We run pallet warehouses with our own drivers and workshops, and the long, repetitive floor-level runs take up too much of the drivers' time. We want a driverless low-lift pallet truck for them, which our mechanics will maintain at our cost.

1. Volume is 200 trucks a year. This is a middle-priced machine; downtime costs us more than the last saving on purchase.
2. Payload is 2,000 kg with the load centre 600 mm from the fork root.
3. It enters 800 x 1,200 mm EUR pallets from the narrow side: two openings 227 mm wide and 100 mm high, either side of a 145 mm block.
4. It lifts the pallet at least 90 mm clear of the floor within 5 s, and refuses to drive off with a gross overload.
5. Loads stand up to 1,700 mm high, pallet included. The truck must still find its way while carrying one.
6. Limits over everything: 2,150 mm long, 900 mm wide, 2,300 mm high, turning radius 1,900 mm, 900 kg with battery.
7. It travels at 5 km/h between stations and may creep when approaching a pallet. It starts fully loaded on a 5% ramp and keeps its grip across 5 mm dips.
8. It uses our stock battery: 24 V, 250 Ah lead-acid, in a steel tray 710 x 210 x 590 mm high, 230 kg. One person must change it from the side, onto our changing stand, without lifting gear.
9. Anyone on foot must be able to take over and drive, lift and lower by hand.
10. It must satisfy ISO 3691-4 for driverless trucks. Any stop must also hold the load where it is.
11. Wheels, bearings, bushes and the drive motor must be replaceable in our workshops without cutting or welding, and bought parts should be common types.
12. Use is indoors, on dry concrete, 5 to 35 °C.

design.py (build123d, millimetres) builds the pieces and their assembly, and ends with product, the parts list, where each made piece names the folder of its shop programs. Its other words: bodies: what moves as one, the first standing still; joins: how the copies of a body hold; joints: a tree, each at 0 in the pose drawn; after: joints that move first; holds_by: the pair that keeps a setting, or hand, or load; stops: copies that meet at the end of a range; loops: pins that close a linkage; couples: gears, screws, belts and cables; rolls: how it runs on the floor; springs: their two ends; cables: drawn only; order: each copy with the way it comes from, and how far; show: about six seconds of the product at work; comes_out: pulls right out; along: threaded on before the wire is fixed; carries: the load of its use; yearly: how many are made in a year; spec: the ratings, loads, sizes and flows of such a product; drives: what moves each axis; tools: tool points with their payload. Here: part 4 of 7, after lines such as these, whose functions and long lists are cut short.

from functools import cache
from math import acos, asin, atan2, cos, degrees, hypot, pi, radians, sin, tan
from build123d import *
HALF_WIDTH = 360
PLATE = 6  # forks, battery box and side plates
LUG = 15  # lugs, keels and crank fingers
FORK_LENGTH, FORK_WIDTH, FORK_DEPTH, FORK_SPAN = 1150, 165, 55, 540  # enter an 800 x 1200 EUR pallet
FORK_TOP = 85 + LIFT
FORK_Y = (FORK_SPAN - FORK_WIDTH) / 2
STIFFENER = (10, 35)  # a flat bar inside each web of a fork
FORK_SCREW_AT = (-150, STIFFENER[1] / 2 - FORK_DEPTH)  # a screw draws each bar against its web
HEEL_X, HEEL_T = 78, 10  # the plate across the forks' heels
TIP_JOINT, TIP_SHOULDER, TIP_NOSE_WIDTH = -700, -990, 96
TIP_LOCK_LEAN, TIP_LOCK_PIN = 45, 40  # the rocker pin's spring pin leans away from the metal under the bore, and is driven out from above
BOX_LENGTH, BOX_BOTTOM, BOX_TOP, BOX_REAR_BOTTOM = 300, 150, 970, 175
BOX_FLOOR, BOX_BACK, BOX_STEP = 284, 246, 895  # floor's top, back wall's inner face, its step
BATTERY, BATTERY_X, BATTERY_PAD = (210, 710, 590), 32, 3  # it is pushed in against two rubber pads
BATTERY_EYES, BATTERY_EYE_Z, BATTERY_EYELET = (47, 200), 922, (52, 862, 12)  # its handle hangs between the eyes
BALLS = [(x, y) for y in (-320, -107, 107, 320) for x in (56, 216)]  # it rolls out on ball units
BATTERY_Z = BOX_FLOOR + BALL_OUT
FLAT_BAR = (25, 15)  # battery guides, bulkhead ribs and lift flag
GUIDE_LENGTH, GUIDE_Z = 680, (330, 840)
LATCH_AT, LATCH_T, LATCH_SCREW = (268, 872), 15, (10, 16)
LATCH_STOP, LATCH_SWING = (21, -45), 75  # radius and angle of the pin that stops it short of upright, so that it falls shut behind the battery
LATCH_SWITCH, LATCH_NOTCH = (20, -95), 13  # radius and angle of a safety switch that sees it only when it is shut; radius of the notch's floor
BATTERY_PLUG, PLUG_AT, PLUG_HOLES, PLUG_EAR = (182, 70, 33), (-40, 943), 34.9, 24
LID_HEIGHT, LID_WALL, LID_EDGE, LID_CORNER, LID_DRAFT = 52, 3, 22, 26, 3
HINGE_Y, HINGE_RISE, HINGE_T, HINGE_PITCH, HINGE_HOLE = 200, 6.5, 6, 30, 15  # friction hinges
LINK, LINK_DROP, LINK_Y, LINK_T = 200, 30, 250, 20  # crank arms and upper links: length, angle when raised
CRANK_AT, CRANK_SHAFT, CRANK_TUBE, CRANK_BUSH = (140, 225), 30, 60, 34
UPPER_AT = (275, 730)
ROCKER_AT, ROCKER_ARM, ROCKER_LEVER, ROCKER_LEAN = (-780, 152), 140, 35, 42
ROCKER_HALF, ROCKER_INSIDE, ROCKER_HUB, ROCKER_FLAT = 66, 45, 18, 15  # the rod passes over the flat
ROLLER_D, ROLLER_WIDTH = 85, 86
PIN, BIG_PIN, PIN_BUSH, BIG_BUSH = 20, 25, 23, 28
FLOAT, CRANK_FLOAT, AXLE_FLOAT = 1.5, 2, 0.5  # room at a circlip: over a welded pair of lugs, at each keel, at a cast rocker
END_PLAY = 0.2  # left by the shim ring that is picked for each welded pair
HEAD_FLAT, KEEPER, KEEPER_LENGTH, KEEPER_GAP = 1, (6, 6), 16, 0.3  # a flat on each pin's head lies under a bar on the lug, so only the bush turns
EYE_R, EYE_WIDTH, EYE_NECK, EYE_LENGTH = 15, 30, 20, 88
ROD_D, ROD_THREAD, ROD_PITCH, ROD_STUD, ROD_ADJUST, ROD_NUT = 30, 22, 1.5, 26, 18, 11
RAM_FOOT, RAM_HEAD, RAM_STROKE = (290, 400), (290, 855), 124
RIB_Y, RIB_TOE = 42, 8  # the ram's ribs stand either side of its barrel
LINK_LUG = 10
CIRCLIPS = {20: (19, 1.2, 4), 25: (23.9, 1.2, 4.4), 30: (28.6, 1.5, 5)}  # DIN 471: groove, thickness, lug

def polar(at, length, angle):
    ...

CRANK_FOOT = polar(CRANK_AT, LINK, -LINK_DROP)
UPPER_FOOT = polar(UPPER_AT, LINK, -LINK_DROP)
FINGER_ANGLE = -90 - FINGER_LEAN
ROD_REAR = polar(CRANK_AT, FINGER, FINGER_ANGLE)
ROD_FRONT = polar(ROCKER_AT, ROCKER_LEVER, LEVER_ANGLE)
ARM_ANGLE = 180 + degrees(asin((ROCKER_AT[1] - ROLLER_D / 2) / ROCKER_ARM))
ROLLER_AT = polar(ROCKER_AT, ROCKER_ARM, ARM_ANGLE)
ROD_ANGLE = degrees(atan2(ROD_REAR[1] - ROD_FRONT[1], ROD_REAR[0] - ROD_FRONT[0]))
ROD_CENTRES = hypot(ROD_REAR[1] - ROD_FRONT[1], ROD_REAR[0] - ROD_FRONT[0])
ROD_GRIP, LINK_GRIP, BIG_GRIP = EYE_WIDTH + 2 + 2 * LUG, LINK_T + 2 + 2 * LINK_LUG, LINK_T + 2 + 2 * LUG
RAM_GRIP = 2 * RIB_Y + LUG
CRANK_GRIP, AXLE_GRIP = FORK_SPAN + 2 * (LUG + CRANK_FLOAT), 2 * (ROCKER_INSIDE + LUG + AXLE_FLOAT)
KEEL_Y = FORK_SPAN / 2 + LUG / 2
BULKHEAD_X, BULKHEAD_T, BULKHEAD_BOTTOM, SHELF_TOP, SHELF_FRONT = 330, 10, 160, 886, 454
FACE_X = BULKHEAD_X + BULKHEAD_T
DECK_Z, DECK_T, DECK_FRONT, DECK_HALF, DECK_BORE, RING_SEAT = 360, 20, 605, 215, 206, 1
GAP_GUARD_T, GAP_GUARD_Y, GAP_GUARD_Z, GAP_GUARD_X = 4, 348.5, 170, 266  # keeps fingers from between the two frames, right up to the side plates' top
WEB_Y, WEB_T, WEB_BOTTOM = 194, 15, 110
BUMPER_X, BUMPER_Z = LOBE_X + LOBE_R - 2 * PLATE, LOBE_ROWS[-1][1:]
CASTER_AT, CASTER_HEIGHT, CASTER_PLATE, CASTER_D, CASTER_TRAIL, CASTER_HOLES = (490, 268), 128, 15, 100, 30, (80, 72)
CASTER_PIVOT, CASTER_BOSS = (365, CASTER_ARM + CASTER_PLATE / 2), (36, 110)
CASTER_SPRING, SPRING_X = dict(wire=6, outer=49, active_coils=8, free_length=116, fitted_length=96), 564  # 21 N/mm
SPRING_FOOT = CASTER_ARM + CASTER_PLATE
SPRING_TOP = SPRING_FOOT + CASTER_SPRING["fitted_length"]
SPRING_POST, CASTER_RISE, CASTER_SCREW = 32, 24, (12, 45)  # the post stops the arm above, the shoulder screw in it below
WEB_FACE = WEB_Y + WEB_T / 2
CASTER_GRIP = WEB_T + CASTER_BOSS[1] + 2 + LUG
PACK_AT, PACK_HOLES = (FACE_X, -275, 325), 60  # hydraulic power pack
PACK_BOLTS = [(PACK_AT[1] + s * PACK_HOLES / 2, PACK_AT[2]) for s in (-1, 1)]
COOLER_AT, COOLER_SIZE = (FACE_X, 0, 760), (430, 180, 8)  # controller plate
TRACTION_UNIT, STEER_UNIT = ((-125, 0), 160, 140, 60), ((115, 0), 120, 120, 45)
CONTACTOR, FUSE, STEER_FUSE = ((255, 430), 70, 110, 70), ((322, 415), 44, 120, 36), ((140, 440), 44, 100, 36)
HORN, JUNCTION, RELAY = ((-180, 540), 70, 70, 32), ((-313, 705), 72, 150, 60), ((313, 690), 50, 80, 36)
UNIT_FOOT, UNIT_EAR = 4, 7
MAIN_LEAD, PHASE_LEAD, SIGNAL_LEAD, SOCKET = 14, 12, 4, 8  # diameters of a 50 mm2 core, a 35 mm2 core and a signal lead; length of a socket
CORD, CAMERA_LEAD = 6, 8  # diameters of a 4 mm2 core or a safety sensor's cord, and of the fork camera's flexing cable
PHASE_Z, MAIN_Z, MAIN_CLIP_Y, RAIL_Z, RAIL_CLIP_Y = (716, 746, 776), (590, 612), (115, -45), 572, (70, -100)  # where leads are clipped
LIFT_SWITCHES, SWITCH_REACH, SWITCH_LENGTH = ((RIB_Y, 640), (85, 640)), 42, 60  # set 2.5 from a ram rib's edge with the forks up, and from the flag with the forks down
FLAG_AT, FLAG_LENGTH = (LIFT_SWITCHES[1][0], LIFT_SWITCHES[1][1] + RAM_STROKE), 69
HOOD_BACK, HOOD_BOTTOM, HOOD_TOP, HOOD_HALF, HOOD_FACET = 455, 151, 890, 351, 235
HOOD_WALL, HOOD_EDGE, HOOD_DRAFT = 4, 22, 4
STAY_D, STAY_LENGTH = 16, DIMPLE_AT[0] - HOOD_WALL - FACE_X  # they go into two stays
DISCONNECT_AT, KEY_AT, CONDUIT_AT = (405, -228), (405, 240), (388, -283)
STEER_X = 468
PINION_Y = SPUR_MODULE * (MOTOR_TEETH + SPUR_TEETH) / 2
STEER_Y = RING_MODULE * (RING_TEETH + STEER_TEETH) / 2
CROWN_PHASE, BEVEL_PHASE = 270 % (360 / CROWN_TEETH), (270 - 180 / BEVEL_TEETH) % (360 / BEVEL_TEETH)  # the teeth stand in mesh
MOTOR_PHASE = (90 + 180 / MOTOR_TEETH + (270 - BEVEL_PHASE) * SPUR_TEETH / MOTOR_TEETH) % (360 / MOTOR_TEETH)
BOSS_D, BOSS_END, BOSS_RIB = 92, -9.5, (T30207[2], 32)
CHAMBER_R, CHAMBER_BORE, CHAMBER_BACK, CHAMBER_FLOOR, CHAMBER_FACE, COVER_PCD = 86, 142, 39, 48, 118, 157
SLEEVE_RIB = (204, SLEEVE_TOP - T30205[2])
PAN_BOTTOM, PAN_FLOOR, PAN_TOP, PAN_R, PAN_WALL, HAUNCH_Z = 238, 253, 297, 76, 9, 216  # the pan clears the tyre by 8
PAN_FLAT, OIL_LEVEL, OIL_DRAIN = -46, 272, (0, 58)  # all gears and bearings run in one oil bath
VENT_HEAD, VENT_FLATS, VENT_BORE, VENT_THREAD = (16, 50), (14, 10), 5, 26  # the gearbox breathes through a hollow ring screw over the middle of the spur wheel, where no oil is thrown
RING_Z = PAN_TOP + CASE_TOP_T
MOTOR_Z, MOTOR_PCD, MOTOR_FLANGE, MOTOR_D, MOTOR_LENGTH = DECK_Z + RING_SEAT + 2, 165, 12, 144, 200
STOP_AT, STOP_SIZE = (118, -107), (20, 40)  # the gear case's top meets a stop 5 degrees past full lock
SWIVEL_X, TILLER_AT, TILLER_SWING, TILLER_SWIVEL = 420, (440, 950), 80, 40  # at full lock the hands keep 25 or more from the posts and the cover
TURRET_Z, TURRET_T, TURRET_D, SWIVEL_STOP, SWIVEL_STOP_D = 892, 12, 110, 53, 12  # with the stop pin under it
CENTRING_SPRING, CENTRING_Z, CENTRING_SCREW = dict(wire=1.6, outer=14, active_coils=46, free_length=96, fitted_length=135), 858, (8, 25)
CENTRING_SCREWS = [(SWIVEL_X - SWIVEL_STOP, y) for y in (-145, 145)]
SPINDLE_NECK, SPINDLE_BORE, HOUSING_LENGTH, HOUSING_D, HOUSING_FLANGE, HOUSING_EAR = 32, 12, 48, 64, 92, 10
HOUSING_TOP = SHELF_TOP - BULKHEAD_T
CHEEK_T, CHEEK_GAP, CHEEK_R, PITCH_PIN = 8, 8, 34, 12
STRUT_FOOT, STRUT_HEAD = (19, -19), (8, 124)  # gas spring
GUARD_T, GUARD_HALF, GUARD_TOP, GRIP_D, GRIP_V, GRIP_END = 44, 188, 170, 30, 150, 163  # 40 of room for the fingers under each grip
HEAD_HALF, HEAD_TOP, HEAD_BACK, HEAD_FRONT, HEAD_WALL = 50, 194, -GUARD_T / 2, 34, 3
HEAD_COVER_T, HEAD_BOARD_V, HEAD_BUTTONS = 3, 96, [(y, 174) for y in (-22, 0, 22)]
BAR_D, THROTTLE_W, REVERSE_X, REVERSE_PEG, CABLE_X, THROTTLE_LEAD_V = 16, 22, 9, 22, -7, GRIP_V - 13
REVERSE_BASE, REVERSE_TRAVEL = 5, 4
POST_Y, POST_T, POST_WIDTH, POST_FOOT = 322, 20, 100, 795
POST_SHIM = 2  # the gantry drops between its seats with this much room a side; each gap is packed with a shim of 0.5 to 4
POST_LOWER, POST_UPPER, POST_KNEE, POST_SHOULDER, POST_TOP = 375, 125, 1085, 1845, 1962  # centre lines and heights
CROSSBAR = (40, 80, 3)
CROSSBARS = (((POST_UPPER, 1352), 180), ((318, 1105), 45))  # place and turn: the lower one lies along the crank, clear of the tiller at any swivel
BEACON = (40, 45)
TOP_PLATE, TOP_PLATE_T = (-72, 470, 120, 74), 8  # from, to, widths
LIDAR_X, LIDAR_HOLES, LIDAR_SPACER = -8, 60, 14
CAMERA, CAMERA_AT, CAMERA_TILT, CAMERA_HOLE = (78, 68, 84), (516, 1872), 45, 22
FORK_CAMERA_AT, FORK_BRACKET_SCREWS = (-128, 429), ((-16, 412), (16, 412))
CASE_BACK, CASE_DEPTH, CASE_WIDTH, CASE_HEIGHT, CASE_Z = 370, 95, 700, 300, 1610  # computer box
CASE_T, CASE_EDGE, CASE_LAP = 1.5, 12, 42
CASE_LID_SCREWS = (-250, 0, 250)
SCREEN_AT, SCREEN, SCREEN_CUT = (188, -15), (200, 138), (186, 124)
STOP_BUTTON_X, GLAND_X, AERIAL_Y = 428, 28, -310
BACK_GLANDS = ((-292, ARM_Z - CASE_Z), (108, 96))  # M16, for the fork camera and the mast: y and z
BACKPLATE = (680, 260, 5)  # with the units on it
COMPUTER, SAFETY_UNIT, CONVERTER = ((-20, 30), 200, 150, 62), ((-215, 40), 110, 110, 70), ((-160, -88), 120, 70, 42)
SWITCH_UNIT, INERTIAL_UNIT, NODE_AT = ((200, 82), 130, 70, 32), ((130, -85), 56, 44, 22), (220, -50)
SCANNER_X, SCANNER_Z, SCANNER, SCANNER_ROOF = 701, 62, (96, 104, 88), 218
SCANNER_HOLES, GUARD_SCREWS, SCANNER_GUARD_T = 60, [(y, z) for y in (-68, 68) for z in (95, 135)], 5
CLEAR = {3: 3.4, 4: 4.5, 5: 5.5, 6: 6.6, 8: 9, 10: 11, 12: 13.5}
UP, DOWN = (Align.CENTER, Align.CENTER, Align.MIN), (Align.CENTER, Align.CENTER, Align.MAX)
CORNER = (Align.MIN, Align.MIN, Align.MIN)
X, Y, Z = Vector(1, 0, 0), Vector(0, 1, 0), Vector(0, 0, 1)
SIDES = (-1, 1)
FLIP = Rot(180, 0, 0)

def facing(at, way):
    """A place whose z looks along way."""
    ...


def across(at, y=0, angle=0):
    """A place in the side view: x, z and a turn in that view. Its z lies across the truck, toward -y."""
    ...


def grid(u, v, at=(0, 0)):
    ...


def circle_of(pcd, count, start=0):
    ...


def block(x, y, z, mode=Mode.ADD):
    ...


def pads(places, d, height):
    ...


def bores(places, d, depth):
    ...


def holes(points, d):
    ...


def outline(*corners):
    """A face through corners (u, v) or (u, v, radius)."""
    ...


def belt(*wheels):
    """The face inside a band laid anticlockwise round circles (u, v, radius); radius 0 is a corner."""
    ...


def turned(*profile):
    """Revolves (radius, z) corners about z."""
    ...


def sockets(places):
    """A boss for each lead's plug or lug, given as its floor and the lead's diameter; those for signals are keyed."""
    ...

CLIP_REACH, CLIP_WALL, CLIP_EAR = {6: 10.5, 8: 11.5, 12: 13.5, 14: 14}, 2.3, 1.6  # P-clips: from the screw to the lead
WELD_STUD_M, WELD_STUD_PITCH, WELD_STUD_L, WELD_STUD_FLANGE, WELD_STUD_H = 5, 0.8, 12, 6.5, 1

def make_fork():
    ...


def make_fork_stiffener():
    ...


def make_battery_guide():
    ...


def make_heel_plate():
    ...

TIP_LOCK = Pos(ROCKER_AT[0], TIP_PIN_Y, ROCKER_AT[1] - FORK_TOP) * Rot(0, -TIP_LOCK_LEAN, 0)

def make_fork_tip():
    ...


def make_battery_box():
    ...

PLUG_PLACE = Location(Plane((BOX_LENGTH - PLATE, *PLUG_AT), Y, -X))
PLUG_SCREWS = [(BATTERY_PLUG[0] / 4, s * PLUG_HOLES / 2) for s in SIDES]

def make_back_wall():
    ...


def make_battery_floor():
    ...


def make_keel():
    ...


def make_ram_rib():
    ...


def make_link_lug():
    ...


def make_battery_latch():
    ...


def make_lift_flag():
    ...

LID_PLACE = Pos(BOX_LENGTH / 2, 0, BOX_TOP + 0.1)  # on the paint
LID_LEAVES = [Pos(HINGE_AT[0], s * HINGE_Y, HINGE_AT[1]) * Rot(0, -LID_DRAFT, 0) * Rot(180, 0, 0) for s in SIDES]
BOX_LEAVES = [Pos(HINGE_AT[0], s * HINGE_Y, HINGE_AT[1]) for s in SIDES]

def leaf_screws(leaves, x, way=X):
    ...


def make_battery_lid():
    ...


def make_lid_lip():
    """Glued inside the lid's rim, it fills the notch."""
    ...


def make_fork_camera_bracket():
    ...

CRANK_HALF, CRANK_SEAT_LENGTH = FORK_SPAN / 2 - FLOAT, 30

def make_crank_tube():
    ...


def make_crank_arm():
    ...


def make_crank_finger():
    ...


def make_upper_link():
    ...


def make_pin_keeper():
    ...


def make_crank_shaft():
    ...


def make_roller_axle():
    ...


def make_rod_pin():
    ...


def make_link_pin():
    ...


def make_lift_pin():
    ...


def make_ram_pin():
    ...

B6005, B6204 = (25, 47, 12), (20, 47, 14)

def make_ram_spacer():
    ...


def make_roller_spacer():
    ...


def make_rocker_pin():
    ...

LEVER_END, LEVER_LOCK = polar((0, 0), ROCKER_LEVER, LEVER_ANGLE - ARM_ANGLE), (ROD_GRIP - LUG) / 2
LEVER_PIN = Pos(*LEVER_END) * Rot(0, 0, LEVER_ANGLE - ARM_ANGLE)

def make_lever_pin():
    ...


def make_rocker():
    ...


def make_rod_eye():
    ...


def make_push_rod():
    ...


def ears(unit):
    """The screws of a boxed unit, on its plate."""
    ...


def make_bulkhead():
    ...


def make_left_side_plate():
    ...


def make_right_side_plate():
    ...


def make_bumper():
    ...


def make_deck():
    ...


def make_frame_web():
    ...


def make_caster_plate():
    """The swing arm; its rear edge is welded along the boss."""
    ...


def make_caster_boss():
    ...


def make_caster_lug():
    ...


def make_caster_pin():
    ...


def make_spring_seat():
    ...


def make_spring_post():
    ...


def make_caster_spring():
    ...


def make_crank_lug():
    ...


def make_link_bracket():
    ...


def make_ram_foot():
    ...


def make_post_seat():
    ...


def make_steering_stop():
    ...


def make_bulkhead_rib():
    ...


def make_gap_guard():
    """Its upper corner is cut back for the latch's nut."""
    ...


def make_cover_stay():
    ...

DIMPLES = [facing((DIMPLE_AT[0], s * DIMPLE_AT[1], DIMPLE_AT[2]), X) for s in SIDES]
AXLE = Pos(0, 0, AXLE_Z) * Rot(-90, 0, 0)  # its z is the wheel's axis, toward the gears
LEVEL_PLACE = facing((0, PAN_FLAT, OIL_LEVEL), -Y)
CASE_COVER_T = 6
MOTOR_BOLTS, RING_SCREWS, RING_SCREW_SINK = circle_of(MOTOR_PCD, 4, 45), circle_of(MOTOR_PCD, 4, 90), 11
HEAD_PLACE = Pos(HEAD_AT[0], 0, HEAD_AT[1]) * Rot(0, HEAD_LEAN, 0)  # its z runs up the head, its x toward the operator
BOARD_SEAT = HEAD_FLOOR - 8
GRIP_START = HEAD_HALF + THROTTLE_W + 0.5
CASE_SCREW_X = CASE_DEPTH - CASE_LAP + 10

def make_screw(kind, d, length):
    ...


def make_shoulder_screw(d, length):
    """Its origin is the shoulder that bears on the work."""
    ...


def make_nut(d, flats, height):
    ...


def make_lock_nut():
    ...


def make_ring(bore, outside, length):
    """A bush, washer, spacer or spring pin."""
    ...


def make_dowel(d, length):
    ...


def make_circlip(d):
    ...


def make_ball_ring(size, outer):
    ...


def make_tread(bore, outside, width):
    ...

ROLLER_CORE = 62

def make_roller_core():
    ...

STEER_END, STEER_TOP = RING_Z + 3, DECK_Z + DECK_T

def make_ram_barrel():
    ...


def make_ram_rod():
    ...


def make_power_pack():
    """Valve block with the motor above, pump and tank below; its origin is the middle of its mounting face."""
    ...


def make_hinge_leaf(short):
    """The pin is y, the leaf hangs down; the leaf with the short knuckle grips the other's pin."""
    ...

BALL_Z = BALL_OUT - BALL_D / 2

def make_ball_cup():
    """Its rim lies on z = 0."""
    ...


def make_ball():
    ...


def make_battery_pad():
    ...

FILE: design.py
@cache
def make_weld_stud():
    """ISO 13918 PT; its flange lies on the sheet at z = 0."""
    with BuildPart() as stud:
        Cylinder(WELD_STUD_FLANGE / 2, WELD_STUD_H, align=UP)
        chamfer(stud.edges().group_by(Axis.Z)[-1], 0.25 * WELD_STUD_H)
        Cylinder(WELD_STUD_M / 2 - 0.33 * WELD_STUD_PITCH, 2, align=UP)  # plain neck, where the rolled thread runs out
        with Locations((0, 0, 2)):
            Cylinder(WELD_STUD_M / 2, WELD_STUD_L - 2, align=UP)  # the thread, at its major diameter
        chamfer(stud.edges().group_by(Axis.Z)[-1], 0.6 * WELD_STUD_PITCH)
    return stud.part


@cache
def make_weld_nut():
    with BuildPart() as p:
        Box(14, 14, 6.5, align=UP)
        bores([(0, 0, 6.5)], 8, 6.5)
    return p.part


CELL_TOP = BATTERY[2] - 14
BATTERY_PLACE = Pos(BATTERY_X + BATTERY[0] / 2, HALF_WIDTH - PLATE - BATTERY_PAD - BATTERY[1] / 2, BATTERY_Z)
TRAY_END = Plane.XZ.offset(BATTERY[1] / 2 - 5)


def on_tray(x, z):
    """A point of the side view, on the tray's end."""
    return (x - BATTERY_PLACE.position.X, z - BATTERY_Z)


@cache
def make_battery_tray():
    with BuildPart() as p:
        with BuildSketch():
            RectangleRounded(*BATTERY[:2], 5)
        extrude(amount=BATTERY[2])
        block((5 - BATTERY[0] / 2, BATTERY[0] / 2 - 5), (5 - BATTERY[1] / 2, BATTERY[1] / 2 - 5), (5, BATTERY[2]), Mode.SUBTRACT)
        for x, z in (on_tray(x, BATTERY_EYE_Z) for x in BATTERY_EYES):
            extrude(TRAY_END * belt((x, z, 10), (x - 10, BATTERY[2] - 1, 0), (x + 10, BATTERY[2] - 1, 0)), 5)
        bores([across(on_tray(*BATTERY_EYELET[:2]), -BATTERY[1] / 2)], BATTERY_EYELET[2], BATTERY[1])
    return p.part


@cache
def make_battery_handle():
    with BuildPart() as p:
        extrude(TRAY_END * belt(*[(*on_tray(x, BATTERY_EYE_Z), 9) for x in BATTERY_EYES]), -16)
        fillet(p.edges().group_by(Axis.Y)[-1], 5)
    return p.part


CELL_PITCH = (BATTERY[1] - 10) / 12


@cache
def make_battery_cells():
    rows = [(k - 5.5) * CELL_PITCH for k in range(12)]
    with BuildPart() as p:
        block((5 - BATTERY[0] / 2, BATTERY[0] / 2 - 5), (5 - BATTERY[1] / 2, BATTERY[1] / 2 - 5), (5, CELL_TOP))
        pads([(0, y, CELL_TOP) for y in rows], 32, 12)  # filler caps
        pads([(s * 62, y, CELL_TOP) for y in rows for s in SIDES], 22, 16)  # poles
        for k in range(11):
            block((62 * (-1) ** k - 7, 62 * (-1) ** k + 7), rows[k:k + 2], (CELL_TOP + 4, CELL_TOP + 14))  # cell links
    return p.part


@cache
def make_battery_plug():
    """Two mated halves, lying on z = 0."""
    length, width, height = BATTERY_PLUG
    with BuildPart() as p:
        Box(length, width, height, align=UP)
        fillet(p.edges().filter_by(Axis.X), 4)
        block((-0.5, 0.5), (-width, width), (height - 2, height), Mode.SUBTRACT)
        bores([facing((s * length / 2, k * width / 4, height / 2), s * X) for s in SIDES for k in SIDES], MAIN_LEAD + 0.5, 4)  # wire entries
        bores([(*at, height) for at in PLUG_SCREWS], CLEAR[6], height)
        bores([(*at, height) for at in PLUG_SCREWS], 11, height - PLUG_EAR)
    return p.part

# Each unit's sockets: face, place along it, height above the plate (on the front: second place), lead
SOCKETS = {
    TRACTION_UNIT: {**{phase: ("right", z - COOLER_AT[2], 14, PHASE_LEAD) for phase, z in zip("UVW", PHASE_Z)}, "steering": ("right", 37, 32, 8), "junction": ("left", -8, 37, 8),
                    "B+": ("bottom", -27, 22, MAIN_LEAD), "B-": ("bottom", 7, 22, MAIN_LEAD), "P+": ("front", -58, 0, MAIN_LEAD), "P-": ("front", -58, -30, MAIN_LEAD),
                    **{name: ("bottom", u, 22, SIGNAL_LEAD) for name, u in (("horn", -55), ("down", 31), ("up", 44))}, "pump": ("front", -58, 26, SIGNAL_LEAD), "tiller": ("front", 52, 38, 5)},
    STEER_UNIT: {"return": ("left", 37, 32, 8), "supply": ("bottom", 0, 22, 7), "motor": ("bottom", 40, 22, 8), "tiller": ("front", -35, 28, SIGNAL_LEAD), "angle": ("front", 10, 28, SIGNAL_LEAD)},
    CONTACTOR: {"in": ("front", -17, -22, MAIN_LEAD), "out": ("left", 24, 40, MAIN_LEAD), "steering": ("left", -14, 18, 7), "coil": ("front", 20, 25, SIGNAL_LEAD)},
    FUSE: {"in": ("front", 0, 30, MAIN_LEAD), "out": ("front", 0, -28, MAIN_LEAD), "control": ("front", 12, 1, CORD), "key": ("front", -12, 1, SIGNAL_LEAD)},
    STEER_FUSE: {"in": ("right", -24, 18, 7), "out": ("front", 0, 18, 7)},
    HORN: {"in": ("front", 0, 8, SIGNAL_LEAD)},
    RELAY: {"in": ("bottom", 12, 20, CORD), "out": ("bottom", -12, 20, CORD), "coil": ("top", -12, 20, SIGNAL_LEAD)},
    JUNCTION: {"conduit": ("top", 20, 38, 20), "controller": ("right", 47, 45, 8), "encoder": ("right", 47, 16, SIGNAL_LEAD), "brake": ("right", 47, 29, SIGNAL_LEAD),
               "scanner": ("front", 17, -22, CORD), "steering": ("front", 17, -46, CORD), "supply": ("bottom", 20, 24, CORD), "latch": ("bottom", -14, 46, CORD),
               **{name: ("front", u, v, SIGNAL_LEAD) for name, u, v in (("stop", -17, 50), ("key", 17, 50), ("coil", -17, 26), ("angle", 17, 26), ("pitch", 17, 2), ("valve", -17, -46))}},
    COMPUTER: {"safety": ("left", 20, 24, 5), "supply": ("left", -15, 24, 5), "network": ("right", 50, 16, 5), "screen": ("right", -10, 38, 5), "board": ("right", -40, 12, SIGNAL_LEAD), "inertial": ("bottom", 70, 12, SIGNAL_LEAD)},
    SAFETY_UNIT: {"conduit": ("bottom", -28, 24, 20), "supply": ("bottom", 25, 24, 5), "computer": ("right", 10, 24, 5), "board": ("right", -25, 24, SIGNAL_LEAD),
                  "left stop": ("left", 15, 52, SIGNAL_LEAD), "right stop": ("top", 0, 50, SIGNAL_LEAD), "beacon": ("top", 25, 36, 3)},
    CONVERTER: {"in": ("top", -30, 20, 5), "out": ("top", 5, 20, 5), "camera": ("left", 0, 20, SIGNAL_LEAD)},
    SWITCH_UNIT: {"computer": ("left", -2, 16, 5), "lidar": ("front", -45, 13, 5), "top camera": ("front", -45, 1, 5), "fork camera": ("bottom", -40, 16, 5), "aerial": ("top", -40, 18, 3)},
    INERTIAL_UNIT: {"in": ("left", 0, 12, SIGNAL_LEAD)},
}


def socket_of(unit, name):
    """Its floor, on the unit, and its lead's diameter."""
    (_, w, h, depth), (face, u, v, d) = unit, SOCKETS[unit][name]
    side, end = w / 2 - 1, h / 2 - 2 * UNIT_EAR
    return facing(*{"front": ((u, v, depth), Z), "left": ((-side, u, v), -X), "right": ((side, u, v), X), "bottom": ((u, -end, v), -Y), "top": ((u, end, v), Y)}[face]), d


@cache
def make_unit(unit, screw, fins=0):
    """Boxed electronics on a foot with screw holes, standing on z = 0."""
    _, w, h, depth = unit
    with BuildPart() as p:
        with BuildSketch():
            RectangleRounded(w, h, 4)
            holes(ears(((0, 0), w, h, depth)), CLEAR[screw])
        extrude(amount=UNIT_FOOT)
        with BuildSketch():
            RectangleRounded(w - 2, h - 4 * UNIT_EAR, 3)
        extrude(amount=depth)
        for k in range(fins):
            x = (k + 0.5 - fins / 2) * (w - 30) / fins
            block((x - 3, x + 3), (-h / 2, h / 2), (depth - 12, depth), Mode.SUBTRACT)
        sockets([socket_of(unit, name) for name in SOCKETS[unit]])
    return p.part


@cache
def make_proximity_switch(reach):
    """Its lock nut bears on z = 0."""
    with BuildPart() as p:
        turned((0, -reach), (6, -reach), (6, 0), (9.5, 0), (9.5, 4), (5, 4), (5, SWITCH_LENGTH - reach), (0, SWITCH_LENGTH - reach))
    return p.part


# Control units: the panel's front is z = 0
@cache
def make_stop_body():
    with BuildPart() as p:
        turned((0, -13), (11, -13), (11, 0), (14.75, 0), (14.75, 11, 1.2), (9.17, 11), (9.17, 5), (0, 5))
    return p.part


@cache
def make_mushroom():
    with BuildPart() as p:
        turned((0, 10.2), (9.02, 10.2), (9.02, 20), (20, 20, 1.5), (20, 39, 9.5), (0, 39))
        with BuildSketch(Plane.XY.offset(39)):  # the way to turn it
            for a in (0, 120, 240):
                SlotArc(CenterArc((0, 0), 7.6, a, 60), 1.4)
                with Locations(Location(polar((0, 0), 7.6, a), a + 30)):
                    RegularPolygon(2.8, 3)
        extrude(amount=-0.7, mode=Mode.SUBTRACT)
    return p.part


@cache
def make_ring_nut(outside, height, grip, grips):
    """Drawn for a 2 mm panel."""
    with BuildPart() as p:
        with BuildSketch(Plane.XY.offset(-2)):
            Circle(outside / 2)
            holes([(0, 0)], 22)
            holes(circle_of(grips, 12), grip)
        extrude(amount=-height)
    return p.part


@cache
def make_stop_contacts():
    with BuildPart() as p:
        with BuildSketch(Plane.XY.offset(-13)):
            RectangleRounded(29.5, 29.5, 2)
        extrude(amount=-6)
        for s in SIDES:
            block((s * 0.15, s * 9.85), (-19, 19), (-47, -19))
        with Locations(*[(*at, -39) for at in grid(10, 38)]):
            Box(4.5, 12, 4.5, mode=Mode.SUBTRACT)  # wire entries
        bores([(*at, -44) for at in grid(10, 28)], 6.5, 3)
        pads([(*at, -46) for at in grid(10, 28)], 5.5, 2.4)  # terminal screws
        with Locations(*[(*at, -46) for at in grid(10, 28)]):
            Box(5.5, 1, 1.6, mode=Mode.SUBTRACT)
    return p.part


@cache
def make_key_head():
    with BuildPart() as p:
        turned((0, -2), (8, -2), (8, -16), (11, -16), (11, 0), (15, 0), (15, 7.5), (13.5, 9), (9.65, 9), (9.65, 2), (0, 2))
        block((-1.5, 1.5), (10.3, 12.7), (-1.6, 0))  # sits in the hole's notch
    return p.part


@cache
def make_key_lock():
    with BuildPart() as p:
        turned((0, 2), (9.5, 2), (9.5, 9.9), (8.9, 10.5), (0, 10.5))
        block((-1, 1), (-4, 4), (9, 30))
        with BuildSketch(Plane.YZ):
            with Locations((0, 32)):
                RectangleRounded(24, 20, 7)
            holes([(0, 37)], 5)
        extrude(amount=1, both=True)
    return p.part


@cache
def make_key_contacts():
    with BuildPart() as p:
        block((-15, 15), (-17, 17), (-20, -12))
        bores([(0, 0, -12)], 22.1, 4)
        for s in SIDES:
            block((s * 5.1, s * 14.9), (-20, 20), (-45, -20))
        bores([(*at, -41) for at in grid(20, 30)], 6.6, 4)
        pads([(*at, -43) for at in grid(20, 30)], 5.8, 2)  # terminal screws
        with Locations(*[(*at, -43) for at in grid(20, 30)]):
            Box(5, 0.8, 1.2, mode=Mode.SUBTRACT)
        with Locations(*[(*at, -37) for at in grid(20, 40)]):
            Box(5, 8, 4, mode=Mode.SUBTRACT)  # wire entries
    return p.part


@cache
def make_button_body():
    with BuildPart() as p:
        turned((0, -18), (5, -18), (5, -12), (6, -12), (6, 0), (7, 0), (7, 0.7), (6.2, 1.5), (4.6, 1.5), (4.6, -2.6), (0, -2.6))
        with Locations(*[(s * 2.5, 0, -18) for s in SIDES]):
            Box(0.5, 2.2, 5, align=DOWN)  # solder tabs
        bores([facing((3, 0, -21), X)], 1.2, 6)
    return p.part


@cache
def make_button_cap():
    with BuildPart() as p:
        turned((0, -1), (4.5, -1), (4.5, 3.5, 0.25), (0, 3.5))
    return p.part


@cache
def make_button_nut():
    with BuildPart() as p:
        add(Pos(0, 0, -5) * make_nut(12.08, 14, 3))
    return p.part


@cache
def make_gland(d, cable):
    with BuildPart() as p:
        turned((cable / 2, -8), (d / 2, -8), (d / 2, 0), (0.6 * d, 0), (0.6 * d, 20, 2), (cable / 2, 20))
        with BuildSketch():
            RegularPolygon(0.62 * d, 6, major_radius=False)
            holes([(0, 0)], cable)
        extrude(amount=5)
    return p.part


@cache
def make_grommet(hole, bore, t=PLATE):
    r, rim = hole / 2, hole / 2 + 1.2
    with BuildPart() as p:
        turned((bore / 2, -2, 1), (rim, -2, 0.8), (rim, 0), (r, 0), (r, t), (rim, t), (rim, t + 2, 0.8), (bore / 2, t + 2, 1))
    return p.part


@cache
def make_p_clip(d):
    """Its screw is z, its lead runs along x."""
    with BuildPart() as p:
        with BuildSketch(Plane.YZ):
            with Locations((CLIP_REACH[d], d / 2 + CLIP_WALL)):
                Circle(d / 2 + CLIP_WALL)
            with Locations((-6, 0)):
                Rectangle(CLIP_REACH[d] + 7, CLIP_EAR, align=CORNER[:2])
            holes([(CLIP_REACH[d], d / 2 + CLIP_WALL)], d)
        extrude(amount=6, both=True)
        bores([(0, 0, CLIP_EAR)], 5.3, CLIP_EAR)
    return p.part


@cache
def make_aerial():
    with BuildPart() as p:
        turned((0, -8), (3.15, -8), (3.15, 0), (6, 0), (6, 22), (4, 28), (3, 130, 2), (0, 130))
    return p.part


BEACON_SOCKET = facing((0, BEACON[0] / 2 - 1, 8), Y)


@cache
def make_beacon():
    r, height = BEACON[0] / 2, BEACON[1]
    with BuildPart() as p:
        turned((0, -8), (5, -8), (5, 0), (r, 0), (r, 16), (r - 1.5, 16), (r - 3, height, 10), (0, height))
        sockets([(BEACON_SOCKET, 3)])
    return p.part


@cache
def make_screen(glass):
    with BuildPart() as p:
        if glass:
            block((-80, 80), (-50, 50), (4, 5))
        else:
            with BuildSketch():
                RectangleRounded(*SCREEN, 5)
            extrude(amount=5)
            with BuildSketch():
                RectangleRounded(SCREEN_CUT[0] - 0.6, SCREEN_CUT[1] - 0.6, 3)
            extrude(amount=-30)
            block((-80, 80), (-50, 50), (4, 5), Mode.SUBTRACT)
            for s in SIDES:  # its clamps
                block((-20, 20), (s * (SCREEN_CUT[1] / 2 - 1), s * (SCREEN_CUT[1] / 2 + 0.5)), (-CASE_T - 0.05, -8))
    return p.part


@cache
def make_camera():
    depth, width, height = CAMERA
    with BuildPart() as p:
        Box(depth, width, height)
        fillet(p.edges().filter_by(Axis.X), 6)
        bores([facing((depth / 2, 0, 0), X)], 22, 2)  # lens
        bores([facing((depth / 2, *at), X) for at in grid(38, 52)], 12, 1.5)  # lamps
        pads([facing((-depth / 2, 0, 26), -X)], 14, 14)  # M12 plug
        bores([facing((s * CAMERA_HOLE, 0, -height / 2), -Z) for s in SIDES] + [facing((x, s * width / 2, 0), s * Y) for x in (0, -CAMERA_HOLE) for s in SIDES], 5, 10)
    return p.part


@cache
def make_lidar(head):
    with BuildPart() as p:
        if head:
            turned((0, 48), (38, 48), (37, 98, 5), (0, 98))
        else:
            with BuildSketch():
                RectangleRounded(82, 82, 10)
            extrude(amount=48)
            pads([facing((41, 0, 20), X)], 14, 14)  # M12 plug
            bores([facing((*at, 0), -Z) for at in grid(LIDAR_HOLES, LIDAR_HOLES)], 5, 12)
    return p.part


SCANNER_SOCKET = facing((-23, -SCANNER[1] / 2, 60), -Y)


@cache
def make_scanner(head):
    depth, width, height = SCANNER
    with BuildPart() as p:
        if head:
            turned((0, height), (38, height), (45, height + 46), (47, height + 46), (47, height + 60, 5), (0, height + 60))
        else:
            extrude(outline((-depth / 2, -width / 2, 5), (depth / 2, -width / 2, 30), (depth / 2, width / 2, 30), (-depth / 2, width / 2, 5)), height)
            bores([facing((0, s * SCANNER_HOLES / 2, 0), -Z) for s in SIDES], 6, 12)
            sockets([(SCANNER_SOCKET, 6)])
    return p.part


@cache
def make_reverse_switch(pad):
    """A base that is screwed to the head, and the sprung pad that slides down over it."""
    back, front, half, low = HEAD_BACK + 2 - REVERSE_X, HEAD_FRONT - 10 - REVERSE_X, HEAD_HALF - 10, REVERSE_TRAVEL
    with BuildPart() as p:
        if pad:
            extrude(Plane.XZ * outline((back, low), (front, low), (front + 2, low + 15, 9), (back, low + 13, 7)), half, both=True)
            block((back + 2, front - 2), (2 - half, half - 2), (low, low + REVERSE_BASE), Mode.SUBTRACT)
            bores([(0, 0, 11 + REVERSE_TRAVEL)], 10.1, 11)
        else:
            block((back + 2.2, front - 2.2), (2.2 - half, half - 2.2), (0, REVERSE_BASE))
            turned((0, -22), (5, -22), (5, -12), (6, -12), (6, 0), (5, 0), (5, 11), (0, 11))
            pads([(0, REVERSE_PEG, -HEAD_WALL)], 4, HEAD_WALL)
    return p.part


@cache
def make_grip():
    """Drawn as it is sold: it stretches over the bar."""
    r, bore, length = GRIP_D / 2, BAR_D / 2 - 0.3, GRIP_END - GRIP_START - 0.5
    with BuildPart() as p:
        turned((bore, 0), (r, 0, 3), (r, length, 3), (bore, length))
    return p.part


@cache
def make_throttle(wheel):
    """A sensor hub on the handle bar, and the thumb wheel that turns on it."""
    with BuildPart() as p:
        if wheel:
            with BuildSketch():
                add(belt((0, 0, 22), (34, 10, 7), (-20, 22, 6)))
                holes([(0, 0)], 28.1)
            extrude(amount=THROTTLE_W / 2 - 2.05, both=True)
        else:
            half = [(BAR_D / 2 - 0.02, THROTTLE_W / 2), (16, THROTTLE_W / 2), (16, THROTTLE_W / 2 - 2), (14, THROTTLE_W / 2 - 2)]
            turned(*half, *[(r, -z) for r, z in half[::-1]])
    return p.part


# ---- Places
def side_pair(at, offsets=(0,), y=LINK_Y, angle=0):
    """Places in the side view: first those on the left (-y), then those on the right."""
    return [across(at, s * y + d, angle) for s in SIDES for d in offsets]


def unit_screws(wall, *units):
    return [wall * Pos(*at, UNIT_FOOT) for unit in units for at in ears(unit)]


def clip_on(pins, grip, d):
    return [at * Pos(0, 0, -grip / 2 - FLOAT - CIRCLIPS[d][1]) for at in pins]


def shim_on(pins, grip):
    return [at * Pos(0, 0, END_PLAY / 2 - grip / 2 - FLOAT) for at in pins]


def end_clips(pins, grip):
    return [at * Rot(turn, 0, 0) * Pos(0, 0, grip / 2) for at in pins for turn in (0, 180)]


def inward(at, y):
    """A pair of headed pins, their heads toward the middle of the truck and their flats upward."""
    return [Location(Plane((at[0], s * y, at[1]), x_dir=Z, z_dir=-s * Y)) for s in SIDES]


def keeper_on(pins, grip, d):
    return [at * Pos(d / 2 + HEAD_FLAT + KEEPER_GAP + KEEPER[0] / 2, KEEPER_LENGTH / 2, (grip + KEEPER[1]) / 2) * Rot(90, 0, 0) for at in pins]


WALL = Location(Plane.YZ.offset(FACE_X))
COOLER = WALL * Pos(*COOLER_AT[1:])
COOLER_FACE = COOLER * Pos(0, 0, COOLER_SIZE[2])
FORKS = [Pos(0, s * FORK_Y, FORK_TOP) for s in SIDES]
STIFFENERS = [at * Location(Plane.YZ.offset(TIP_JOINT)) * Pos(s * ((FORK_WIDTH - STIFFENER[0]) / 2 - PLATE), STIFFENER[1] / 2 - FORK_DEPTH) for at in FORKS for s in SIDES]
ROCKERS = side_pair(ROCKER_AT, y=FORK_Y, angle=ARM_ANGLE)
ROLLERS = side_pair(ROLLER_AT, y=FORK_Y)
ROLLER_BEARINGS = [at * Pos(0, 0, z) for at in ROLLERS for z in (-ROLLER_WIDTH / 2, ROLLER_WIDTH / 2 - B6204[2])]
RODS = [at * Pos(EYE_LENGTH, 0, 0) * Rot(0, 90, 0) for at in side_pair(ROD_FRONT, y=FORK_Y, angle=ROD_ANGLE)]
EYES = [across(at, s * FORK_Y, ROD_ANGLE + turn) for s in SIDES for at, turn in ((ROD_FRONT, 0), (ROD_REAR, 180))]
LINKS = side_pair(UPPER_AT, angle=-LINK_DROP)
ARMS = side_pair(CRANK_AT, angle=-LINK_DROP)
LIFT_PINS, RAM_PIN = [*inward(CRANK_FOOT, LINK_Y), across(RAM_FOOT, angle=90)], across(RAM_HEAD, angle=90)
LINK_PINS = [*[at * FLIP for at in inward(UPPER_FOOT, LINK_Y)], *inward(UPPER_AT, LINK_Y)]
ROD_PINS = inward(ROD_REAR, FORK_Y)
LUG_GAP, LINK_GAP, FINGER_GAP = ((a + b) / 2 + 1 for a, b in ((LINK_T, LUG), (LINK_T, LINK_LUG), (EYE_WIDTH, LUG)))
CASTERS = [Pos(CASTER_AT[0], s * CASTER_AT[1], CASTER_HEIGHT) for s in SIDES]
CASTER_PINS = inward(CASTER_PIVOT, WEB_Y - WEB_T / 2 + CASTER_GRIP / 2)
KEEPERS = [*keeper_on(LIFT_PINS, BIG_GRIP, BIG_PIN), *keeper_on([RAM_PIN], RAM_GRIP, BIG_PIN), *keeper_on(LINK_PINS, LINK_GRIP, PIN), *keeper_on(ROD_PINS, ROD_GRIP, PIN), *keeper_on(CASTER_PINS, CASTER_GRIP, PIN)]
CASTER_BOSSES = [facing((CASTER_PIVOT[0], s * (WEB_FACE + 1), CASTER_PIVOT[1]), s * Y) for s in SIDES]
SPRING_FEET = [Pos(SPRING_X, s * CASTER_AT[1], SPRING_FOOT) for s in SIDES]

UNIT = Pos(STEER_X, 0, 0)
HUB = UNIT * AXLE * Rot(0, 0, CROWN_PHASE)
LAYSHAFT = UNIT * Pos(0, PINION_Y, 0) * Rot(0, 0, BEVEL_PHASE)
ROTOR = UNIT * Rot(0, 0, MOTOR_PHASE)
HUB_BEARINGS = [UNIT * AXLE * Pos(0, 0, BOSS_RIB[0]) * FLIP, UNIT * AXLE * Pos(0, 0, BOSS_RIB[1])]
PINION_BEARINGS = [LAYSHAFT * Pos(0, 0, SLEEVE_RIB[0]) * FLIP, LAYSHAFT * Pos(0, 0, SLEEVE_RIB[1])]
CASE_COVER = UNIT * AXLE * Pos(0, 0, CHAMBER_FACE)
OIL_PLUGS = [CASE_COVER * Pos(*OIL_DRAIN, CASE_COVER_T), UNIT * LEVEL_PLACE]
RING_SEATS = [UNIT * Pos(*at, MOTOR_Z - RING_SCREW_SINK) for at in RING_SCREWS]
VENT_TOP = RING_SEATS[0] * Pos(0, 0, VENT_HEAD[1])
STEERING = UNIT * Pos(0, STEER_Y, STEER_TOP)
STEER_PINION = UNIT * Pos(0, STEER_Y, RING_Z + 2) * Rot(0, 0, 270)
ANGLE_ENCODER = UNIT * Pos(0, -STEER_Y, STEER_TOP)
ANGLE_PINION = UNIT * Pos(0, -STEER_Y, RING_Z + 2) * Rot(0, 0, 90)
LATCH_EYE, LATCH_REACH = across(polar(LATCH_AT, *LATCH_SWITCH), PLATE - HALF_WIDTH) * FLIP, PLATE - 1  # its face lies 1.5 from the latch

SWIVEL = Pos(SWIVEL_X, 0, HOUSING_TOP)
SWIVEL_BEARINGS = [SWIVEL * Pos(0, 0, z) for z in (-B6005[2], -HOUSING_LENGTH)]
STOP_PIN = Vector(SWIVEL_X - SWIVEL_STOP, 0, CENTRING_Z)
CENTRING = [facing(STOP_PIN, Vector(*at, CENTRING_Z) - STOP_PIN) * Pos(0, 0, SWIVEL_STOP_D / 2) for at in CENTRING_SCREWS]
TILLER = Pos(TILLER_AT[0], 0, TILLER_AT[1])
HEAD = TILLER * HEAD_PLACE
HEAD_COVER = HEAD * Location(Plane.YZ.offset(HEAD_BACK))
HEAD_BOARD = HEAD * Location(Plane((BOARD_SEAT, 0, HEAD_BOARD_V), Y, -X))
BUTTONS = [HEAD_COVER * Pos(*at, -HEAD_COVER_T) * FLIP for at in HEAD_BUTTONS]
CHEEKS = [across(TILLER_AT, s * (CHEEK_GAP + CHEEK_T) / 2) for s in SIDES]
STRUT_LEAN = degrees(atan2(STRUT_HEAD[0] - STRUT_FOOT[0], STRUT_HEAD[1] - STRUT_FOOT[1]))
STRUT = TILLER * Pos(STRUT_FOOT[0], 0, STRUT_FOOT[1]) * Rot(0, STRUT_LEAN, 0)
THROTTLES = [HEAD * across((0, GRIP_V), s * (HEAD_HALF + THROTTLE_W / 2 + 0.2)) for s in SIDES]

CASE = Pos(CASE_BACK, 0, CASE_Z)
BACK = CASE * Location(Plane.YZ.offset(CASE_T))
BACK_FACE = BACK * Pos(0, 0, BACKPLATE[2])
NODE_SPACER = 6
BOX_BOARD = BACK_FACE * Pos(*NODE_AT, NODE_SPACER)
CASE_LID_HOLES = [CASE * facing((CASE_SCREW_X, y, s * CASE_HEIGHT / 2), s * Z) for s in SIDES for y in CASE_LID_SCREWS]
GLAND_PLACES = [CASE * facing((GLAND_X, CONDUIT_AT[1], CASE_T - CASE_HEIGHT / 2), -Z), *[CASE * facing((0, *at), -X) for at in BACK_GLANDS]]
LEFT_STOP, RIGHT_STOP = (facing((STOP_BUTTON_X, s * CASE_WIDTH / 2, CASE_Z), s * Y) for s in SIDES)
DISCONNECT, KEY_SWITCH = Pos(*DISCONNECT_AT, HOOD_TOP), Pos(*KEY_AT, HOOD_TOP)
STOPS = [LEFT_STOP, DISCONNECT, RIGHT_STOP]
BEACON_PLACE = Pos(CROSSBARS[0][0][0], 0, CROSSBARS[0][0][1] + CROSSBAR[1] / 2)
SCREEN_PLACE = CASE * Location(Plane.YZ.offset(CASE_DEPTH)) * Pos(*SCREEN_AT)
PLATE_TOP = POST_TOP + TOP_PLATE_T
TOP_CAMERA = Pos(CAMERA_AT[0], 0, CAMERA_AT[1]) * Rot(0, CAMERA_TILT, 0)
FORK_CAMERA = Pos(FORK_CAMERA_AT[0], 0, FORK_CAMERA_AT[1]) * Rot(0, 0, 180)

if __name__ == "__main__":
    assembly = Compound(children=[
        Pos() * make_bulkhead(),  # Bulkhead-1
        Pos() * make_left_side_plate(),  # Left side plate-1
        Pos() * make_right_side_plate(),  # Right side plate-1
        Location(Plane.YZ.offset(BUMPER_X)) * Pos(0, sum(BUMPER_Z) / 2) * make_bumper(),  # Bumper-1
        UNIT * Pos(0, 0, DECK_Z) * make_deck(),  # Deck-1
        *[at * make_frame_web() for at in side_pair((0, 0), y=WEB_Y)],  # Frame web
        *[at * make_caster_lug() for at in side_pair(CASTER_PIVOT, y=WEB_FACE + CASTER_BOSS[1] + 2 + LUG / 2)],  # Caster lug
        *[Pos(0, 0, SPRING_TOP + LUG / 2) * turn * make_spring_seat() for turn in (FLIP, Rot())],  # Spring seat
        *[at * Pos(0, 0, CASTER_RISE) * make_spring_post() for at in SPRING_FEET],  # Spring post
        *[at * make_crank_lug() for at in side_pair(CRANK_FOOT, (-LUG_GAP, LUG_GAP))],  # Crank lug
        *[at * make_link_bracket() for at in side_pair(UPPER_FOOT, (-LINK_GAP, LINK_GAP))],  # Link bracket
        *[at * make_ram_foot() for at in side_pair(RAM_FOOT, y=LUG_GAP)],  # Ram foot
        *[at * make_post_seat() for at in side_pair((0, 0), y=POST_Y + POST_T + POST_SHIM)],  # Post seat
        *[UNIT * Pos(s * STOP_AT[0], STOP_AT[1], PAN_TOP) * make_steering_stop() for s in SIDES],  # Steering stop
        *[Pos(FACE_X + FLAT_BAR[0] / 2, s * LUG_GAP, DECK_Z + DECK_T) * make_bulkhead_rib() for s in SIDES],  # Bulkhead rib
        *[at * make_gap_guard() for at in side_pair((0, 0), y=GAP_GUARD_Y)],  # Gap guard
        *[at * Pos(0, 0, -HOOD_WALL - STAY_LENGTH) * make_cover_stay() for at in DIMPLES],  # Cover stay
        Pos() * make_battery_box(),  # Battery box-1
        Pos() * make_back_wall(),  # Back wall-1
        Pos(0, 0, BOX_FLOOR) * make_battery_floor(),  # Battery floor-1
        *[at * make_keel() for at in side_pair(CRANK_AT, y=KEEL_Y)],  # Keel
        *[at * make_fork() for at in FORKS],  # Fork
        *[at * make_fork_tip() for at in FORKS],  # Fork tip
        *[at * make_ram_rib() for at in side_pair(RAM_HEAD, y=RIB_Y)],  # Ram rib
        *[at * make_link_lug() for at in side_pair(UPPER_AT, (-LINK_GAP, LINK_GAP))],  # Link lug
        *[at * make_fork_stiffener() for at in STIFFENERS],  # Fork stiffener
        *[at * facing((FORK_SCREW_AT[0], s * FORK_WIDTH / 2, FORK_SCREW_AT[1]), s * Y) * make_screw("ISO4017", 10, 16) for at in FORKS for s in SIDES],  # Fork screw
        Location(Plane.YZ.offset(HEEL_X)) * make_heel_plate(),  # Heel plate-1
        *[across((PLATE + FLAT_BAR[0] / 2, z), GUIDE_LENGTH / 2) * make_battery_guide() for z in GUIDE_Z],  # Battery guide
        Location(Plane.YZ.offset(BOX_BACK + PLATE)) * Pos(*FLAG_AT) * make_lift_flag(),  # Lift flag-1
        facing((LATCH_AT[0], PLATE - HALF_WIDTH, LATCH_AT[1]), Y) * make_weld_nut(),  # Latch nut-1
        *[Pos(*at, BOX_FLOOR) * make_ball_cup() for at in BALLS],  # Ball unit cup
        *[Pos(*at, BOX_FLOOR + BALL_Z) * make_ball() for at in BALLS],  # Ball unit ball
        *[facing((BATTERY_PLACE.position.X, HALF_WIDTH - PLATE, z), Y) * make_battery_pad() for z in GUIDE_Z],  # Battery pad
        BATTERY_PLACE * make_battery_tray(),  # Battery tray-1
        BATTERY_PLACE * make_battery_cells(),  # Battery cells-1
        BATTERY_PLACE * make_battery_handle(),  # Battery handle-1
        PLUG_PLACE * make_battery_plug(),  # Battery plug-1
        *[PLUG_PLACE * Pos(*at, PLUG_EAR) * make_screw("ISO4762", 6, 30) for at in PLUG_SCREWS],  # Plug screw
        across(LATCH_AT, -HALF_WIDTH - 0.5) * make_battery_latch(),  # Battery latch-1
        across(LATCH_AT, -HALF_WIDTH) * make_shoulder_screw(*LATCH_SCREW),  # Latch screw-1
        across(polar(LATCH_AT, *LATCH_STOP), PLATE - HALF_WIDTH) * make_dowel(8, 20),  # Latch stop-1
        LATCH_EYE * make_proximity_switch(LATCH_REACH),  # Latch switch-1
        LID_PLACE * make_battery_lid(),  # Battery lid-1
        LID_PLACE * Pos(-BOX_LENGTH / 2, 0, 0) * Rot(0, LID_DRAFT, 0) * Location(Plane.YZ.offset(LID_WALL)) * make_lid_lip(),  # Lid lip-1

        *[at * make_hinge_leaf(False) for at in BOX_LEAVES],  # Hinge leaf
        *[at * make_hinge_leaf(True) for at in LID_LEAVES],  # Lid leaf
        *[at * make_screw("ISO10642", 5, 12) for at in leaf_screws(BOX_LEAVES, HINGE_T)],  # Hinge screw
        *[at * make_screw("ISO10642", 5, 20) for at in leaf_screws(LID_LEAVES, HINGE_T)],  # Lid screw
        *[at * make_ring(5.3, 10, 1) for at in leaf_screws(LID_LEAVES, -LID_WALL, -X)],  # Lid washer
        *[at * make_lock_nut() for at in leaf_screws(LID_LEAVES, -LID_WALL - 1, -X)],  # Lid nut
        Pos() * make_fork_camera_bracket(),  # Fork camera bracket-1
        *[facing((-PLATE, *at), -X) * make_screw("ISO7380", 6, 12) for at in FORK_BRACKET_SCREWS],  # Fork bracket screw
        *[at * make_camera() for at in [TOP_CAMERA, FORK_CAMERA]],  # Camera
        *[FORK_CAMERA * Pos(s * CAMERA_HOLE, 0, -CAMERA[2] / 2 - PLATE) * FLIP * make_screw("ISO4762", 5, 12) for s in SIDES],  # Fork camera screw
        across(CRANK_AT) * make_crank_tube(),  # Crank tube-1
        *[at * make_crank_arm() for at in ARMS],  # Crank arm
        *[at * make_crank_finger() for at in side_pair(CRANK_AT, (-FINGER_GAP, FINGER_GAP), FORK_Y, FINGER_ANGLE)],  # Crank finger
        *[across(CRANK_AT) * turn * Pos(0, 0, CRANK_HALF - CRANK_SEAT_LENGTH) * make_ring(30, 34, 30) for turn in (Rot(), FLIP)],  # Crank bush
        *[at * Pos(LINK, 0, -LINK_T / 2) * make_ring(25, 28, 20) for at in ARMS],  # Arm bush
        across(CRANK_AT) * make_crank_shaft(),  # Crank shaft-1
        *[at * make_circlip(30) for at in end_clips([across(CRANK_AT)], CRANK_GRIP)],  # Crank circlip
        *[at * make_ring(30.1, 42, CRANK_FLOAT - END_PLAY) for at in end_clips([across(CRANK_AT)], CRANK_GRIP - 2 * CRANK_FLOAT + END_PLAY)],  # Crank shim
        *[at * make_upper_link() for at in LINKS],  # Upper link
        *[at * Pos(x, 0, -LINK_T / 2) * make_ring(20, 23, 20) for at in LINKS for x in (0, LINK)],  # Link bush
        *[at * make_lift_pin() for at in LIFT_PINS],  # Lift pin
        *[at * make_circlip(25) for at in clip_on(LIFT_PINS, BIG_GRIP, BIG_PIN)],  # Lift circlip
        RAM_PIN * make_ram_pin(),  # Ram pin-1
        *[at * make_circlip(25) for at in clip_on([RAM_PIN], RAM_GRIP, BIG_PIN)],  # Ram circlip
        *[at * make_ring(25.1, 35, FLOAT - END_PLAY) for at in shim_on(LIFT_PINS, BIG_GRIP) + shim_on([RAM_PIN], RAM_GRIP)],  # Lift shim
        *[facing((RAM_HEAD[0], s * (LINK_T + 1) / 2, RAM_HEAD[1]), s * Y) * make_ram_spacer() for s in SIDES],  # Ram spacer
        *[at * make_link_pin() for at in LINK_PINS],  # Link pin
        *[at * make_circlip(20) for at in clip_on(LINK_PINS, LINK_GRIP, PIN)],  # Link circlip
        *[at * LEVER_PIN * make_lever_pin() for at in ROCKERS],  # Lever pin
        *[at * LEVER_PIN * facing((0, 1 - EYE_R, -LEVER_LOCK), Y) * make_ring(3, 5, 28) for at in ROCKERS],  # Lever spring pin
        *[at * make_rod_pin() for at in ROD_PINS],  # Rod pin
        *[at * make_circlip(20) for at in clip_on(ROD_PINS, ROD_GRIP, PIN)],  # Rod circlip
        *[at * make_push_rod() for at in RODS],  # Push rod
        *[at * make_rod_eye() for at in EYES],  # Rod eye
        *[at * Pos(0, 0, -EYE_WIDTH / 2) * make_ring(20, 23, 30) for at in EYES],  # Eye bush
        *[at * Pos(0, 0, ROD_CENTRES - 2 * EYE_LENGTH - ROD_NUT) * make_nut(ROD_THREAD, 34, ROD_NUT) for at in RODS],  # Rod nut
        *[at * make_rocker() for at in ROCKERS],  # Rocker
        *[at * Pos(0, 0, z) * make_ring(20, 23, 20) for at in ROCKERS for z in (-ROCKER_HALF, ROCKER_HALF - 20)],  # Rocker bush
        *[at * make_rocker_pin() for at in side_pair(ROCKER_AT, y=FORK_Y, angle=TIP_LOCK_LEAN)],  # Rocker pin
        *[at * TIP_LOCK * Pos(0, 0, -TIP_LOCK_PIN / 2) * make_ring(3, 5, TIP_LOCK_PIN) for at in FORKS],  # Tip spring pin
        *[at * make_roller_axle() for at in ROLLERS],  # Roller axle
        *[at * make_circlip(20) for at in end_clips(ROLLERS, AXLE_GRIP)],  # Axle circlip
        *[at * make_roller_core() for at in ROLLERS],  # Roller core
        *[at * make_tread(ROLLER_CORE, ROLLER_D, ROLLER_WIDTH) for at in ROLLERS],  # Roller tyre
        *[at * make_ball_ring(B6204, True) for at in ROLLER_BEARINGS],  # Roller bearing outer ring
        *[at * make_ball_ring(B6204, False) for at in ROLLER_BEARINGS],  # Roller bearing inner ring
        *[at * Pos(0, 0, B6204[2] - ROLLER_WIDTH / 2) * make_roller_spacer() for at in ROLLERS],  # Roller spacer
        *[at * Pos(0, 0, z) * make_ring(20.1, 28, 1.5) for at in ROLLERS for z in (-ROLLER_WIDTH / 2 - 1.5, ROLLER_WIDTH / 2)],  # Roller shim
        Pos(RAM_FOOT[0], 0, RAM_FOOT[1]) * make_ram_barrel(),  # Ram barrel-1
        Pos(RAM_FOOT[0], 0, RAM_FOOT[1]) * make_ram_rod(),  # Ram rod-1
        Pos(*PACK_AT) * make_power_pack(),  # Power pack-1
        *[facing((BULKHEAD_X, *at), -X) * make_screw("ISO4017", 10, 25) for at in PACK_BOLTS],  # Pack bolt
        *[Pos(0, 0, CASTER_PIVOT[1]) * turn * make_caster_plate() for turn in (FLIP, Rot())],  # Caster plate
        *[at * make_caster_boss() for at in CASTER_BOSSES],  # Caster boss
        *[at * Pos(0, 0, z) * make_ring(20, 23, 20) for at in CASTER_BOSSES for z in (0, CASTER_BOSS[1] - 20)],  # Caster bush
        *[at * make_caster_pin() for at in CASTER_PINS],  # Caster pin
        *[at * make_circlip(20) for at in clip_on(CASTER_PINS, CASTER_GRIP, PIN)],  # Caster circlip
        *[at * make_ring(20.1, 28, FLOAT - END_PLAY) for at in shim_on(LINK_PINS, LINK_GRIP) + shim_on(ROD_PINS, ROD_GRIP) + shim_on(CASTER_PINS, CASTER_GRIP)],  # Pin shim
        *[at * make_pin_keeper() for at in KEEPERS],  # Pin keeper
        *[at * make_caster_spring() for at in SPRING_FEET],  # Caster spring
